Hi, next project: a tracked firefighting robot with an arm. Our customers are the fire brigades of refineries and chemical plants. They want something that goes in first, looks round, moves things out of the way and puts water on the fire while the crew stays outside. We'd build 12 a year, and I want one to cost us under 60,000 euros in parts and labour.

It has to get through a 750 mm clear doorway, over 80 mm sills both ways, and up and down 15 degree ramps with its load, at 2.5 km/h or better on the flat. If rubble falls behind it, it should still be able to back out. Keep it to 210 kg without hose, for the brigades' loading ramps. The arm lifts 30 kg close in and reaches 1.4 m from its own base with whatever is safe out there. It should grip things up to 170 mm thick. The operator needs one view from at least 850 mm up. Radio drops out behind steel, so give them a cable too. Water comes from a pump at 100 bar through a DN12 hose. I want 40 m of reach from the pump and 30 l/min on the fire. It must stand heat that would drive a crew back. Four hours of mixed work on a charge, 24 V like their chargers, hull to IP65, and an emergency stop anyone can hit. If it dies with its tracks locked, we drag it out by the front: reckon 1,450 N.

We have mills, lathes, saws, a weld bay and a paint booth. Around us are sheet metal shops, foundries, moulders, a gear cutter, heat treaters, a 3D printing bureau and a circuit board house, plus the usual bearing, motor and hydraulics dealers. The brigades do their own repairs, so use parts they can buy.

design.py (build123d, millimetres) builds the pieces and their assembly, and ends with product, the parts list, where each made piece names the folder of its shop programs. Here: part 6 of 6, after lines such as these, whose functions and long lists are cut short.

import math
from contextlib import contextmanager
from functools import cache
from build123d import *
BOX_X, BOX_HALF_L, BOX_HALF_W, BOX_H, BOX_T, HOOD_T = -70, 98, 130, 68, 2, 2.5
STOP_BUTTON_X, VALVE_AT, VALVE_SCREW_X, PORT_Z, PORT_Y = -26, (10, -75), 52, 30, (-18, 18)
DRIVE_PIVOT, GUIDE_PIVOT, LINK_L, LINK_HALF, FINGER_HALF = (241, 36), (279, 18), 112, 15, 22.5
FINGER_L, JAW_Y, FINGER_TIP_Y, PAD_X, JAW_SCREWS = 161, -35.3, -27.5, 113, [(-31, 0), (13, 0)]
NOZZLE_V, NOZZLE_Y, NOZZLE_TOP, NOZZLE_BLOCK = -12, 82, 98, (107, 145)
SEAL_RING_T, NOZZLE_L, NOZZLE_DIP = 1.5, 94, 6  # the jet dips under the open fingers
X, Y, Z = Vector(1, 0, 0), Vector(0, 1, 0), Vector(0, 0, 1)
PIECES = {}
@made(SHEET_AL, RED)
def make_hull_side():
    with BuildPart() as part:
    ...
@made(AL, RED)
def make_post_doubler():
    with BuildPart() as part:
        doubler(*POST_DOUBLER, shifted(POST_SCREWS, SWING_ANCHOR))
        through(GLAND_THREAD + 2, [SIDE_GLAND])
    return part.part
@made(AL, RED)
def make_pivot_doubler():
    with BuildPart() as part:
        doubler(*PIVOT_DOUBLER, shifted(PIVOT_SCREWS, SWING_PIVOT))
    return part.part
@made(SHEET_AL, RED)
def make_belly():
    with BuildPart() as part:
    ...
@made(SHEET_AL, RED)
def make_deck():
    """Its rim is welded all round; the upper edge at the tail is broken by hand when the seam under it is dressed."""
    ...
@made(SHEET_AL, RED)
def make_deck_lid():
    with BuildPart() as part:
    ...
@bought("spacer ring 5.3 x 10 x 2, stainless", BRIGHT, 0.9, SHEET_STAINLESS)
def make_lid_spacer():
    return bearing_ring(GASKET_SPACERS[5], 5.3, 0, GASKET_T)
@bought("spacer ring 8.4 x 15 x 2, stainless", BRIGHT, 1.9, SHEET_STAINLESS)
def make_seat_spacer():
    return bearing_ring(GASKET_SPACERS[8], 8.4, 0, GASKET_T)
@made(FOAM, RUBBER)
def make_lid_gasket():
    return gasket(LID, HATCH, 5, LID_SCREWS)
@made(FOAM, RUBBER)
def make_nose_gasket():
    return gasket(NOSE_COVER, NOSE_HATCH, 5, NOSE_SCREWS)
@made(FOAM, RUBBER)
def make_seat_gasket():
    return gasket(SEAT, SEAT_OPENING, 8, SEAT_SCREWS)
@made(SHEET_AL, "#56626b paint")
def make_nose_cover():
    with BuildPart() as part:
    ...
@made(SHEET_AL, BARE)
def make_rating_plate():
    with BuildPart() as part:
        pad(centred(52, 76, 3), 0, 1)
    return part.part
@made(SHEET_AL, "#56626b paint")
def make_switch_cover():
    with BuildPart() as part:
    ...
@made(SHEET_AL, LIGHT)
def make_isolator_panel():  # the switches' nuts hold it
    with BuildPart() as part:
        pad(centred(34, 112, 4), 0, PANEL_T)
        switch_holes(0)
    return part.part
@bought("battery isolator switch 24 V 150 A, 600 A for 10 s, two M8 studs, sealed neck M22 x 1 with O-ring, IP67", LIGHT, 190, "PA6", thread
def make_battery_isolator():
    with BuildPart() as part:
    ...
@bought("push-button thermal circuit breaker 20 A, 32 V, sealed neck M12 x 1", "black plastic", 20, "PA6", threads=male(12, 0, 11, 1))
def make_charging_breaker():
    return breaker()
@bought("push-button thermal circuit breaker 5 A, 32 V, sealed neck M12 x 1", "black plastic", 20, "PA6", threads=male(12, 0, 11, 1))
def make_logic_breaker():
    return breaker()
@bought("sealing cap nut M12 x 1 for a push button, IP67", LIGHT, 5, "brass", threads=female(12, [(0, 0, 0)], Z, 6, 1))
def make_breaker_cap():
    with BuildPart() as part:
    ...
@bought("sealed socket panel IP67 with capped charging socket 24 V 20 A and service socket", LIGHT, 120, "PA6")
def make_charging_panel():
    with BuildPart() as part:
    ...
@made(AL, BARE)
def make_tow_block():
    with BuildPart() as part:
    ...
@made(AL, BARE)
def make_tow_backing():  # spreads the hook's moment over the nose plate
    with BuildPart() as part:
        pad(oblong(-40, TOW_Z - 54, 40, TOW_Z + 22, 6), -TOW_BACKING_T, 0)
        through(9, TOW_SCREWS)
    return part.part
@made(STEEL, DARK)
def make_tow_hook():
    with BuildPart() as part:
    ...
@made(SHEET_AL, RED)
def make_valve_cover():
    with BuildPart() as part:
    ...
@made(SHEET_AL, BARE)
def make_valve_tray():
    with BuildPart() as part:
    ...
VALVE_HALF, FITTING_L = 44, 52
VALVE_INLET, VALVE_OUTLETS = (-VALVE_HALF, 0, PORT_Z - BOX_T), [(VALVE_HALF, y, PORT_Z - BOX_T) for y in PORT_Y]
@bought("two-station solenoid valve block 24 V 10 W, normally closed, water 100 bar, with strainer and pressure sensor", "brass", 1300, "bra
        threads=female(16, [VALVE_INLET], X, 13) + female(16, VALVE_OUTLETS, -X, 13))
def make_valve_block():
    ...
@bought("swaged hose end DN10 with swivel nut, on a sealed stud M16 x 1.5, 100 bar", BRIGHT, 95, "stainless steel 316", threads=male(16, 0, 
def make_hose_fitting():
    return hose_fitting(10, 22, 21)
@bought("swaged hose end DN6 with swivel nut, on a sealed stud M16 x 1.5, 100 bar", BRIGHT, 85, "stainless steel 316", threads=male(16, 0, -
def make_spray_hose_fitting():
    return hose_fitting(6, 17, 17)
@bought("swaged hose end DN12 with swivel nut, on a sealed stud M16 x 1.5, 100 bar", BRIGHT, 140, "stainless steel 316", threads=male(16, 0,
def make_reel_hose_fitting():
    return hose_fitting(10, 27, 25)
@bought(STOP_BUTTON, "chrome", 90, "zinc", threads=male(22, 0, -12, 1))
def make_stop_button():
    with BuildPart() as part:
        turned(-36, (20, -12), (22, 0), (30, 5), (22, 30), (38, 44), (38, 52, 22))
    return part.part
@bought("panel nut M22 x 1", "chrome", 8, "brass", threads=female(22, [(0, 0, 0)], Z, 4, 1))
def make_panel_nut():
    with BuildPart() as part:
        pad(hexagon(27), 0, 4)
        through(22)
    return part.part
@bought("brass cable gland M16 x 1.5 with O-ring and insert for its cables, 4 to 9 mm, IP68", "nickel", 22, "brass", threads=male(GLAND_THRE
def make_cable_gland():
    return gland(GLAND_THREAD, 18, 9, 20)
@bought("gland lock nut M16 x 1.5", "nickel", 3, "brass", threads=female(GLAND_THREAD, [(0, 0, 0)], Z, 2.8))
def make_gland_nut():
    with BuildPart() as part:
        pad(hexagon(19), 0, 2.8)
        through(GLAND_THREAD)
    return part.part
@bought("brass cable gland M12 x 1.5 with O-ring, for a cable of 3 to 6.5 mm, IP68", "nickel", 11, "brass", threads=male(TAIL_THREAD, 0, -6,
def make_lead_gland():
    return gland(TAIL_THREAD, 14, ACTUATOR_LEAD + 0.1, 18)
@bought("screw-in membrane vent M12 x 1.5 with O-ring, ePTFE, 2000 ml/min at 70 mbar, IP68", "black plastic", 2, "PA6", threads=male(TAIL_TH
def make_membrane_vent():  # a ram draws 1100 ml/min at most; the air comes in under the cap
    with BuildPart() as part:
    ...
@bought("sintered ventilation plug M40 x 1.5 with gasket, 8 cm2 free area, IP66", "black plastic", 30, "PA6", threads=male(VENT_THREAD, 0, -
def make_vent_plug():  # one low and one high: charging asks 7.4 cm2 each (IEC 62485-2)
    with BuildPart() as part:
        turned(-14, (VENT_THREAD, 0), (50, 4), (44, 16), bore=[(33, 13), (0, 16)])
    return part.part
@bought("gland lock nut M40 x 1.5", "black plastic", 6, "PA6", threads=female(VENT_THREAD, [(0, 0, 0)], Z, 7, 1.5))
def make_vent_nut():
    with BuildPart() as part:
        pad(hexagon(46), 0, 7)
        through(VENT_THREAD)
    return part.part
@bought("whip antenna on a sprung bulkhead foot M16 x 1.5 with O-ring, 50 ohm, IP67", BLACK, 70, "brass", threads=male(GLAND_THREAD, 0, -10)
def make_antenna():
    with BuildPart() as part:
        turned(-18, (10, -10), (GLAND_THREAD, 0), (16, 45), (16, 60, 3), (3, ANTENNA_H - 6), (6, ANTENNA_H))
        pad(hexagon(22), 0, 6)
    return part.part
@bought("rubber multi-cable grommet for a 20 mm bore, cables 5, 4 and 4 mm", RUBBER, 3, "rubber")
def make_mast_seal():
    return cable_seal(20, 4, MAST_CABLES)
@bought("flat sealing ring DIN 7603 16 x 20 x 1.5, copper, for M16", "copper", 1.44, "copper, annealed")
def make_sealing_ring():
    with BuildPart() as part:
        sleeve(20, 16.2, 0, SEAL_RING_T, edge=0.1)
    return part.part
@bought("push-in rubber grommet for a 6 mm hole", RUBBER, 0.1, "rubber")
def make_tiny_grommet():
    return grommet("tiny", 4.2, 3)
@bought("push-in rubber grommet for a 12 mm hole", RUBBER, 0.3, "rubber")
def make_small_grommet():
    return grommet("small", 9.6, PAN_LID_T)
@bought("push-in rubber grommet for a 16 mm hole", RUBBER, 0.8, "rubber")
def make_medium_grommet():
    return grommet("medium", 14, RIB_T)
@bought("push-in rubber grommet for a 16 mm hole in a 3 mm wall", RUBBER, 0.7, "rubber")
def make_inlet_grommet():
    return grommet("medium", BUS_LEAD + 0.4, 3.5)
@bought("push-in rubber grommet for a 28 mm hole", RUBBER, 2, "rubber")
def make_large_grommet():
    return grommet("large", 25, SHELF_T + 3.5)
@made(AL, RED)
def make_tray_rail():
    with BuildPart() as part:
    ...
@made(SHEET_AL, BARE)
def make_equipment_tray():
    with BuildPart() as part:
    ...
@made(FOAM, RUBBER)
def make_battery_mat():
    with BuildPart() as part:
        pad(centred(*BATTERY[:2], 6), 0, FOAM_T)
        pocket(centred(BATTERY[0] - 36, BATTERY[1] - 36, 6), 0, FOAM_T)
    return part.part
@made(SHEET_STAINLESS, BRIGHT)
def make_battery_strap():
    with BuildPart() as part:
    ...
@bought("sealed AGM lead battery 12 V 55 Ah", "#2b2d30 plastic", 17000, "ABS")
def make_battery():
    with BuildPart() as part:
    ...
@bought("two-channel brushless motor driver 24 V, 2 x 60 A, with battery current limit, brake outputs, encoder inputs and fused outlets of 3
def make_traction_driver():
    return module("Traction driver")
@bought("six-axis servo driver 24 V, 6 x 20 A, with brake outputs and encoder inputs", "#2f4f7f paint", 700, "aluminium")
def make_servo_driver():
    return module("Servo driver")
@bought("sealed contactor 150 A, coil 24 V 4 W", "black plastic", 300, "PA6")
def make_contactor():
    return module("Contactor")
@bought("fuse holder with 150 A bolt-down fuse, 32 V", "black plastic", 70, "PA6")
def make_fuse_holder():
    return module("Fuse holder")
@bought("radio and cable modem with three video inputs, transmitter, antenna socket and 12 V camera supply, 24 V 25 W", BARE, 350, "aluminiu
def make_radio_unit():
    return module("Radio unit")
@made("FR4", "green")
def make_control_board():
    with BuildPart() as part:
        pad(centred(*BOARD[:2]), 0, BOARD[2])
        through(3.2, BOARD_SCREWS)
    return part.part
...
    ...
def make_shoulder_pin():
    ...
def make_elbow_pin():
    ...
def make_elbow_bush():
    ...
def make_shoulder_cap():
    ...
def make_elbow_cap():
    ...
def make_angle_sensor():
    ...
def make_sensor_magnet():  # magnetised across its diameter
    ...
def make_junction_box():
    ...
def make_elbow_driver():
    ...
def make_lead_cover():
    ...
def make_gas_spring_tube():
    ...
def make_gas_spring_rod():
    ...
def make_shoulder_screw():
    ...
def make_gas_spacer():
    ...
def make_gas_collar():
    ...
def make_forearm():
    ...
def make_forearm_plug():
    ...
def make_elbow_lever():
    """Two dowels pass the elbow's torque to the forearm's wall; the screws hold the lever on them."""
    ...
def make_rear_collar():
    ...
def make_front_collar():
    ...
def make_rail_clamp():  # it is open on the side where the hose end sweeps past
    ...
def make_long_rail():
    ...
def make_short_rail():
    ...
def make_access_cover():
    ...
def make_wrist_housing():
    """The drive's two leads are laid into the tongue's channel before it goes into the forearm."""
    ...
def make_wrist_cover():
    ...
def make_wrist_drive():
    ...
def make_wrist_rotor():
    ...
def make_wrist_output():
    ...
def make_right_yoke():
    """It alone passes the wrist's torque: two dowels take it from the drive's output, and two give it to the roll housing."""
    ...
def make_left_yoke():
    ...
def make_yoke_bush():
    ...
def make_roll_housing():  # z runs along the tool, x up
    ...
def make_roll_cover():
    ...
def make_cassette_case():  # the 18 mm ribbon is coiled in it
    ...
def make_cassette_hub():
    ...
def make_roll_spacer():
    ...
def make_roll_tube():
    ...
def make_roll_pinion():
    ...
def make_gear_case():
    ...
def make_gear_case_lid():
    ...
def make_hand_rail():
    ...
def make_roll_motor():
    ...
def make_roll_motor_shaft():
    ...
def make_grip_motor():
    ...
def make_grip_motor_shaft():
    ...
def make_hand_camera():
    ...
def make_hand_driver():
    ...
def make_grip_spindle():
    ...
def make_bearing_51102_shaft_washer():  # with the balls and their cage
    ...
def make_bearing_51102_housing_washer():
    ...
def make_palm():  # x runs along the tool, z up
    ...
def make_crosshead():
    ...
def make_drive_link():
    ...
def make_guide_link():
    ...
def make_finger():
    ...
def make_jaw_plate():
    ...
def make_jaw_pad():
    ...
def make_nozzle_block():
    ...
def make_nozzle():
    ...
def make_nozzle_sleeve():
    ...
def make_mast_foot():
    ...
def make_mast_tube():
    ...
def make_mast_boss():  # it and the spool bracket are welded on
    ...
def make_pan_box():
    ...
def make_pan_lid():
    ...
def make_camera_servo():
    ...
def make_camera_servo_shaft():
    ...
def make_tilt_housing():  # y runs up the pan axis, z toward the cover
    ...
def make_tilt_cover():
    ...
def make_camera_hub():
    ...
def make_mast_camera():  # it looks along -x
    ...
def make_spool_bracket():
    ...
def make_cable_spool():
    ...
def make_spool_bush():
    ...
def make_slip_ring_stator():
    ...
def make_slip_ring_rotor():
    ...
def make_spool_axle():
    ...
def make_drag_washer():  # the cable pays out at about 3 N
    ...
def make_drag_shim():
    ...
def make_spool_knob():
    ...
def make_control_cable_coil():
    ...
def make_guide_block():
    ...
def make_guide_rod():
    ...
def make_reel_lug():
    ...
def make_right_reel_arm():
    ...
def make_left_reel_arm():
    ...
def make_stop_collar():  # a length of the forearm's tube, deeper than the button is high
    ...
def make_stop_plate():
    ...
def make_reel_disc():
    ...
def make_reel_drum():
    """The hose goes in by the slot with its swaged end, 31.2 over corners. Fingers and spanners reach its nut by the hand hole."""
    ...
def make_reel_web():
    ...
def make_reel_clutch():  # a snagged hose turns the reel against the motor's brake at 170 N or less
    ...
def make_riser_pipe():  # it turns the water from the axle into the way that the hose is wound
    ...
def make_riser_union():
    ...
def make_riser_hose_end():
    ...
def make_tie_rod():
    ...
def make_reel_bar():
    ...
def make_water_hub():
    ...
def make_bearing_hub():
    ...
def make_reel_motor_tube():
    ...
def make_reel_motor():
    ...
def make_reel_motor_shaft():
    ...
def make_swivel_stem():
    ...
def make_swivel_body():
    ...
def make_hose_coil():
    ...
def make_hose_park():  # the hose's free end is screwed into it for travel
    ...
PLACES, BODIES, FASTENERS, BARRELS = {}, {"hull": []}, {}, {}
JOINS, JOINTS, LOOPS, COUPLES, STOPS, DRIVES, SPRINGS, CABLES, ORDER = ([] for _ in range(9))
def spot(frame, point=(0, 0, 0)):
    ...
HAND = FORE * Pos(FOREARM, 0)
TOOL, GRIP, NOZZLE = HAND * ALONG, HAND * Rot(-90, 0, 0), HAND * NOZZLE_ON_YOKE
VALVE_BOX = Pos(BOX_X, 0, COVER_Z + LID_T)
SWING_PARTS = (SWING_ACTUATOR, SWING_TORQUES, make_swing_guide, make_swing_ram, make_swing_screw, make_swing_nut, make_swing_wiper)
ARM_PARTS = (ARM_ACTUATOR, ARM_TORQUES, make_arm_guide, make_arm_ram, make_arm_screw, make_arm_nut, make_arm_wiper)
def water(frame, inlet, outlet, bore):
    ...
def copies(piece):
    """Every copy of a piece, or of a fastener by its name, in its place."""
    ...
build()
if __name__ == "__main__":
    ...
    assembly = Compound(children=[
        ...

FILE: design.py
        *copies(make_arm_screw),  # Arm screw
        *copies(make_arm_nut),  # Arm nut
        *copies(make_lock_nut),  # Lock nut
        *copies(make_bearing_3204_outer),  # Bearing 3204 outer
        *copies(make_bearing_3204_inner),  # Bearing 3204 inner
        *copies(make_actuator_motor),  # Actuator motor
        *copies(make_actuator_motor_shaft),  # Actuator motor shaft
        *copies(make_eye_bush),  # Eye bush
        *copies(make_crank_pin),  # Crank pin
        *copies(make_fork_pin),  # Fork pin
        *copies(make_arm_pin),  # Arm pin
        *copies(make_gas_pin),  # Gas pin
        *copies(make_fork_sleeve),  # Fork sleeve
        *copies(make_arm_sleeve),  # Arm sleeve
        *copies(make_turret_seat),  # Turret seat
        *copies(make_seat_plate),  # Seat plate
        *copies(make_slew_outer_ring),  # Slew outer ring
        *copies(make_slew_inner_ring),  # Slew inner ring
        *copies(make_turntable),  # Turntable
        *copies(make_bore_seal),  # Bore seal
        *copies(make_turret_gear),  # Turret gear
        *copies(make_turret_pinion),  # Turret pinion
        *copies(make_motor_plate),  # Motor plate
        *copies(make_motor_post),  # Motor post
        *copies(make_turret_motor),  # Turret motor
        *copies(make_turret_motor_shaft),  # Turret motor shaft
        *copies(make_pinion_washer),  # Pinion washer
        *copies(make_switch_block),  # Switch block
        *copies(make_zero_switch),  # Zero switch
        *copies(make_switch_nut),  # Switch nut
        *copies(make_turret_cheek),  # Turret cheek
        *copies(make_turret_frame),  # Turret frame
        *copies(make_turret_shelf),  # Turret shelf
        *copies(make_turret_box),  # Turret box
        *copies(make_turret_box_lid),  # Turret box lid
        *copies(make_terminal_block),  # Terminal block
        *copies(make_camera_post),  # Camera post
        *copies(make_camera_plate),  # Camera plate
        *copies(make_turret_camera),  # Turret camera
        *copies(make_camera_window),  # Camera window
        *copies(make_spray_post),  # Spray post
        *copies(make_spray_head),  # Spray head
        *copies(make_sealing_nut),  # Sealing nut
        *copies(make_mist_nozzle),  # Mist nozzle
        *copies(make_socket_lug),  # Socket lug
        *copies(make_arm_connector),  # Arm connector
        *copies(make_right_arm_plate),  # Right arm plate
        *copies(make_left_arm_plate),  # Left arm plate
        *copies(make_hose_clip),  # Hose clip
        *copies(make_hose_clip_liner),  # Hose clip liner
        *copies(make_arm_rib),  # Arm rib
        *copies(make_magnet_holder),  # Magnet holder
        *copies(make_shoulder_pin),  # Shoulder pin
        *copies(make_elbow_pin),  # Elbow pin
        *copies(make_elbow_bush),  # Elbow bush
        *copies(make_shoulder_cap),  # Shoulder cap
        *copies(make_elbow_cap),  # Elbow cap
        *copies(make_angle_sensor),  # Angle sensor
        *copies(make_sensor_magnet),  # Sensor magnet
        *copies(make_junction_box),  # Junction box
        *copies(make_elbow_driver),  # Elbow driver
        *copies(make_lead_cover),  # Lead cover
        *copies(make_gas_spring_tube),  # Gas spring tube
        *copies(make_gas_spring_rod),  # Gas spring rod
        *copies(make_shoulder_screw),  # Shoulder screw
        *copies(make_gas_spacer),  # Gas spacer
        *copies(make_gas_collar),  # Gas collar
        *copies(make_forearm),  # Forearm
        *copies(make_forearm_plug),  # Forearm plug
        *copies(make_elbow_lever),  # Elbow lever
        *copies(make_rear_collar),  # Rear collar
        *copies(make_front_collar),  # Front collar
        *copies(make_rail_clamp),  # Rail clamp
        *copies(make_long_rail),  # Long rail
        *copies(make_short_rail),  # Short rail
        *copies(make_access_cover),  # Access cover
        *copies(make_wrist_housing),  # Wrist housing
        *copies(make_wrist_cover),  # Wrist cover
        *copies(make_wrist_drive),  # Wrist drive
        *copies(make_wrist_rotor),  # Wrist rotor
        *copies(make_wrist_output),  # Wrist output
        *copies(make_right_yoke),  # Right yoke
        *copies(make_left_yoke),  # Left yoke
        *copies(make_yoke_bush),  # Yoke bush
        *copies(make_roll_housing),  # Roll housing
        *copies(make_roll_cover),  # Roll cover
        *copies(make_cassette_case),  # Cassette case
        *copies(make_cassette_hub),  # Cassette hub
        *copies(make_roll_spacer),  # Roll spacer
        *copies(make_roll_tube),  # Roll tube
        *copies(make_roll_pinion),  # Roll pinion
        *copies(make_gear_case),  # Gear case
        *copies(make_gear_case_lid),  # Gear case lid
        *copies(make_hand_rail),  # Hand rail
        *copies(make_roll_motor),  # Roll motor
        *copies(make_roll_motor_shaft),  # Roll motor shaft
        *copies(make_grip_motor),  # Grip motor
        *copies(make_grip_motor_shaft),  # Grip motor shaft
        *copies(make_hand_camera),  # Hand camera
        *copies(make_hand_driver),  # Hand driver
        *copies(make_grip_spindle),  # Grip spindle
        *copies(make_bearing_51102_shaft_washer),  # Bearing 51102 shaft washer
        *copies(make_bearing_51102_housing_washer),  # Bearing 51102 housing washer
        *copies(make_palm),  # Palm
        *copies(make_crosshead),  # Crosshead
        *copies(make_drive_link),  # Drive link
        *copies(make_guide_link),  # Guide link
        *copies(make_finger),  # Finger
        *copies(make_jaw_plate),  # Jaw plate
        *copies(make_jaw_pad),  # Jaw pad
        *copies(make_nozzle_block),  # Nozzle block
        *copies(make_nozzle),  # Nozzle
        *copies(make_nozzle_sleeve),  # Nozzle sleeve
        *copies(make_mast_foot),  # Mast foot
        *copies(make_mast_tube),  # Mast tube
        *copies(make_mast_boss),  # Mast boss
        *copies(make_pan_box),  # Pan box
        *copies(make_pan_lid),  # Pan lid
        *copies(make_camera_servo),  # Camera servo
        *copies(make_camera_servo_shaft),  # Camera servo shaft
        *copies(make_tilt_housing),  # Tilt housing
        *copies(make_tilt_cover),  # Tilt cover
        *copies(make_camera_hub),  # Camera hub
        *copies(make_mast_camera),  # Mast camera
        *copies(make_spool_bracket),  # Spool bracket
        *copies(make_cable_spool),  # Cable spool
        *copies(make_spool_bush),  # Spool bush
        *copies(make_slip_ring_stator),  # Slip ring stator
        *copies(make_slip_ring_rotor),  # Slip ring rotor
        *copies(make_spool_axle),  # Spool axle
        *copies(make_drag_washer),  # Drag washer
        *copies(make_drag_shim),  # Drag shim
        *copies(make_spool_knob),  # Spool knob
        *copies(make_control_cable_coil),  # Control cable coil
        *copies(make_guide_block),  # Guide block
        *copies(make_guide_rod),  # Guide rod
        *copies(make_reel_lug),  # Reel lug
        *copies(make_right_reel_arm),  # Right reel arm
        *copies(make_stop_collar),  # Stop collar
        *copies(make_stop_plate),  # Stop plate
        *copies(make_left_reel_arm),  # Left reel arm
        *copies(make_reel_disc),  # Reel disc
        *copies(make_reel_drum),  # Reel drum
        *copies(make_reel_web),  # Reel web
        *copies(make_reel_clutch),  # Reel clutch
        *copies(make_riser_pipe),  # Riser pipe
        *copies(make_riser_union),  # Riser union
        *copies(make_riser_hose_end),  # Riser hose end
        *copies(make_tie_rod),  # Tie rod
        *copies(make_reel_bar),  # Reel bar
        *copies(make_water_hub),  # Water hub
        *copies(make_bearing_hub),  # Bearing hub
        *copies(make_reel_motor_tube),  # Reel motor tube
        *copies(make_reel_motor),  # Reel motor
        *copies(make_reel_motor_shaft),  # Reel motor shaft
        *copies(make_swivel_stem),  # Swivel stem
        *copies(make_swivel_body),  # Swivel body
        *copies(make_hose_coil),  # Hose coil
        *copies(make_hose_park),  # Hose park
        *copies("Button screw M3x6"),  # Button screw M3x6
        *copies("Button screw M3x8"),  # Button screw M3x8
        *copies("Button screw M3x10"),  # Button screw M3x10
        *copies("Button screw M4x10"),  # Button screw M4x10
        *copies("Button screw M4x14"),  # Button screw M4x14
        *copies("Button screw M4x30"),  # Button screw M4x30
        *copies("Button screw M5x8"),  # Button screw M5x8
        *copies("Button screw M5x12"),  # Button screw M5x12
        *copies("Button screw M5x16"),  # Button screw M5x16
        *copies("Button screw M6x8"),  # Button screw M6x8
        *copies("Button screw M6x16"),  # Button screw M6x16
        *copies("Button screw M6x20"),  # Button screw M6x20
        *copies("Button screw M6x25"),  # Button screw M6x25
        *copies("Button screw M8x20"),  # Button screw M8x20
        *copies("Button screw M8x25"),  # Button screw M8x25
        *copies("Cap screw M3x6"),  # Cap screw M3x6
        *copies("Cap screw M3x30"),  # Cap screw M3x30
        *copies("Cap screw M4x12"),  # Cap screw M4x12
        *copies("Cap screw M4x30"),  # Cap screw M4x30
        *copies("Cap screw M4x45"),  # Cap screw M4x45
        *copies("Cap screw M5x8"),  # Cap screw M5x8
        *copies("Cap screw M5x16"),  # Cap screw M5x16
        *copies("Cap screw M5x20"),  # Cap screw M5x20
        *copies("Cap screw M5x25"),  # Cap screw M5x25
        *copies("Cap screw M5x55"),  # Cap screw M5x55
        *copies("Cap screw M6x14"),  # Cap screw M6x14
        *copies("Cap screw M6x16"),  # Cap screw M6x16
        *copies("Cap screw M6x25"),  # Cap screw M6x25
        *copies("Cap screw M6x35"),  # Cap screw M6x35
        *copies("Cap screw M6x55"),  # Cap screw M6x55
        *copies("Cap screw M8x18"),  # Cap screw M8x18
        *copies("Cap screw M8x25"),  # Cap screw M8x25
        *copies("Cap screw M8x30"),  # Cap screw M8x30
        *copies("Cap screw M10x20"),  # Cap screw M10x20
        *copies("Dowel 4x8"),  # Dowel 4x8
        *copies("Dowel 6x12"),  # Dowel 6x12
        *copies("Dowel 6x16"),  # Dowel 6x16
        *copies("Dowel 6x24"),  # Dowel 6x24
        *copies("Dowel 6x30"),  # Dowel 6x30
        *copies("Dowel 8x24"),  # Dowel 8x24
        *copies("Dowel 8x45"),  # Dowel 8x45
        *copies("Dowel 8x50"),  # Dowel 8x50
        *copies("Set screw M4x6"),  # Set screw M4x6
        *copies("Set screw M5x6"),  # Set screw M5x6
        *copies("Set screw M5x8"),  # Set screw M5x8
        *copies("Set screw M5x12"),  # Set screw M5x12
        *copies("Set screw M6x10"),  # Set screw M6x10
        *copies("Set screw M6x25"),  # Set screw M6x25
        *copies("Set screw M6x35"),  # Set screw M6x35
        *copies("Set screw M8x20"),  # Set screw M8x20
        *copies("Sunk screw M3x8"),  # Sunk screw M3x8
        *copies("Sunk screw M4x8"),  # Sunk screw M4x8
        *copies("Sunk screw M4x12"),  # Sunk screw M4x12
        *copies("Sunk screw M4x16"),  # Sunk screw M4x16
        *copies("Sunk screw M4x30"),  # Sunk screw M4x30
        *copies("Sunk screw M5x16"),  # Sunk screw M5x16
        *copies("Sunk screw M6x16"),  # Sunk screw M6x16
        *copies("Sunk screw M8x25"),  # Sunk screw M8x25
        *copies("Sunk screw M8x40"),  # Sunk screw M8x40
    ])

    product = {
        "name": "Tracked firefighting robot with arm",
        "yearly": 12,
        "pieces": PIECES,
        "bodies": BODIES,
        # Every thread gets medium threadlocker, which also seals the tapped holes of the hull, and the metal flanges on the hull get flange sealant.
        "joins": JOINS,
        "tolerances": {"together": [["Forearm", "Forearm plug"]]},
        "joints": JOINTS,
        "stops": STOPS,
        "loops": LOOPS,
        "couples": COUPLES,
        "springs": SPRINGS,
        "drives": DRIVES,
        # Reach is limited by tipping. From joint angles and motor currents the controller keeps 10 degrees of margin: with the dry hose on the reel that is 30 kg
        # up to 1.0 m from the turret, and 20 kg at the full 1.55 m. With all the hose paid out it is 30 kg up to 0.75 m, and 15 kg at 1.55 m.
        # These reaches hold on level ground. On any slope, which the tilt sensor on the control board finds, the controller keeps the load within 0.55 m,
        # and it drives with a load only when that is drawn in so far: with 30 kg at 0.55 m it stands 29 degrees nose down and 45 tail down.
        "tools": [{"on": "Palm-1", "at": spot(HAND, (DRIVE_PIVOT[0] + LINK_L + PAD_X, 0)), "payload_kg": 30}],
        # Rails
        #   24 V battery: two 12 V 55 Ah in series, 150 A fuse, 150 A isolator; 25 mm2. Minus goes to the traction driver (25 mm2), the charging socket and the board.
        #   Charging: 2.5 mm2 from the socket through the 20 A breaker to the isolator's live stud, and back from the battery's minus.
        #   24 V drives: from the isolator through the 150 A contactor to the traction driver (2 x 60 A), whose three outlets each bear the sum of their peaks:
        #     30 A, 4 mm2 and CAN to the right servo driver: 16 A. 30 A, 4 mm2 and CAN to the left one: 28 A. 40 A to the arm bus: 30 A.
        #   24 V arm bus: 2 x 6 mm2 and CAN, through turntable, terminal block (57 A) and arm connector (45 A) to the elbow driver in the junction box.
        #     Its 25 A outlet goes on in 2.5 mm2 with 21 A: by the 8 mm lead through ribs and forearm to the wrist drive, and by the 7 mm loop to the hand driver.
        #   24 V logic: from the isolator's switched stud through the 5 A breaker to the control board (3 A fuse), which feeds radio unit, valves, contactor coil and zero switch.
        #   12 V, 1.2 A: from the radio unit to the three cameras, in their video leads. 5 V: made on the board, and in each driver for its encoders.
        # Loads
        #   Track motors (50 A peak), their brakes and encoders: traction driver, three leads a side. It throttles them to keep the battery's current within 150 A.
        #   Right swing (7 A peak) and shoulder (9 A) motors with brakes and encoders: right servo driver, a 6.5 mm lead each, by the side gland and the turntable's bore.
        #   Left swing, turret, reel, pan and tilt motors with brakes and encoders: left servo driver, a lead each.
        #   Elbow motor with brake and encoder (9 A peak) and both angle sensors: elbow driver, a lead each. Wrist motor, brake and encoder (10 A peak): its own drive.
        #   Roll motor with brake and encoder (3 A peak), grip motor with encoder (8 A): hand driver, a 4 mm lead each, the latter through the flat-cable cassette.
        #   Hand camera: radio unit, by a 4 mm lead to the terminal block and from there in the bus leads, which so have 7 cores.
        #   Turret camera with its lamp, mast camera, antenna and the control cable, through its spool's slip ring: radio unit.
        #   Valves, pressure sensor and turret zero switch: control board.
        #   Stop buttons, joined by a four-core lead: one contact of each lies in series with the contactor's coil, so that either cuts the drive rail
        #   and the spring brakes close.
        #   The other two lie in series with the nozzle's valve, and either shuts the jet. Cooling spray and cameras stay on.
        "cables": CABLES,
        "order": ORDER,
        "show": [
            {"move": {"right track": 360, "left track": 360, "reel": 220, "shoulder": 15, "elbow": -30, "grip": 60, "pan": 40}, "seconds": 1.5},
            {"move": {"turret": 30, "shoulder": -22, "elbow": -15, "wrist": -10, "tilt": -25}, "seconds": 1.3},
            {"move": {"grip": 12}, "seconds": 0.6},
            {"move": {"turret": -30, "shoulder": 30, "elbow": 0, "wrist": -35, "hand roll": 90, "pan": -30, "tilt": 10}, "seconds": 1.5},
            {"move": {"turret": 0, "shoulder": 0, "wrist": 0, "hand roll": 0, "grip": 0, "pan": 0, "tilt": 0}, "seconds": 1.3},
        ],
        "spec": {
            "grams": 210000, "run_hours": 4,
            "size": [None, 680, None], "volts": 24,
            "ip": 65,  # of the hull; the boxes outside it only shield sealed units
            "flows": [
                water(VALVE_BOX * Pos(*VALVE_AT, BOX_T), Vector(VALVE_INLET) - X * (FITTING_L - 2), Vector(VALVE_OUTLETS[1]) + X * (FITTING_L - 2), 9),
                water(NOZZLE * Pos(0, NOZZLE_V, NOZZLE_Y), X * (NOZZLE_BLOCK[0] - FITTING_L + 2), X * (NOZZLE_BLOCK[1] + NOZZLE_L), 2.8),
            ],
            "loads": [{"on": "Tow hook-1", "newtons": 1450, "way": [1, 0, 0]}, {"in": "Nozzle block-1", "bar": 100}],
        },
    }
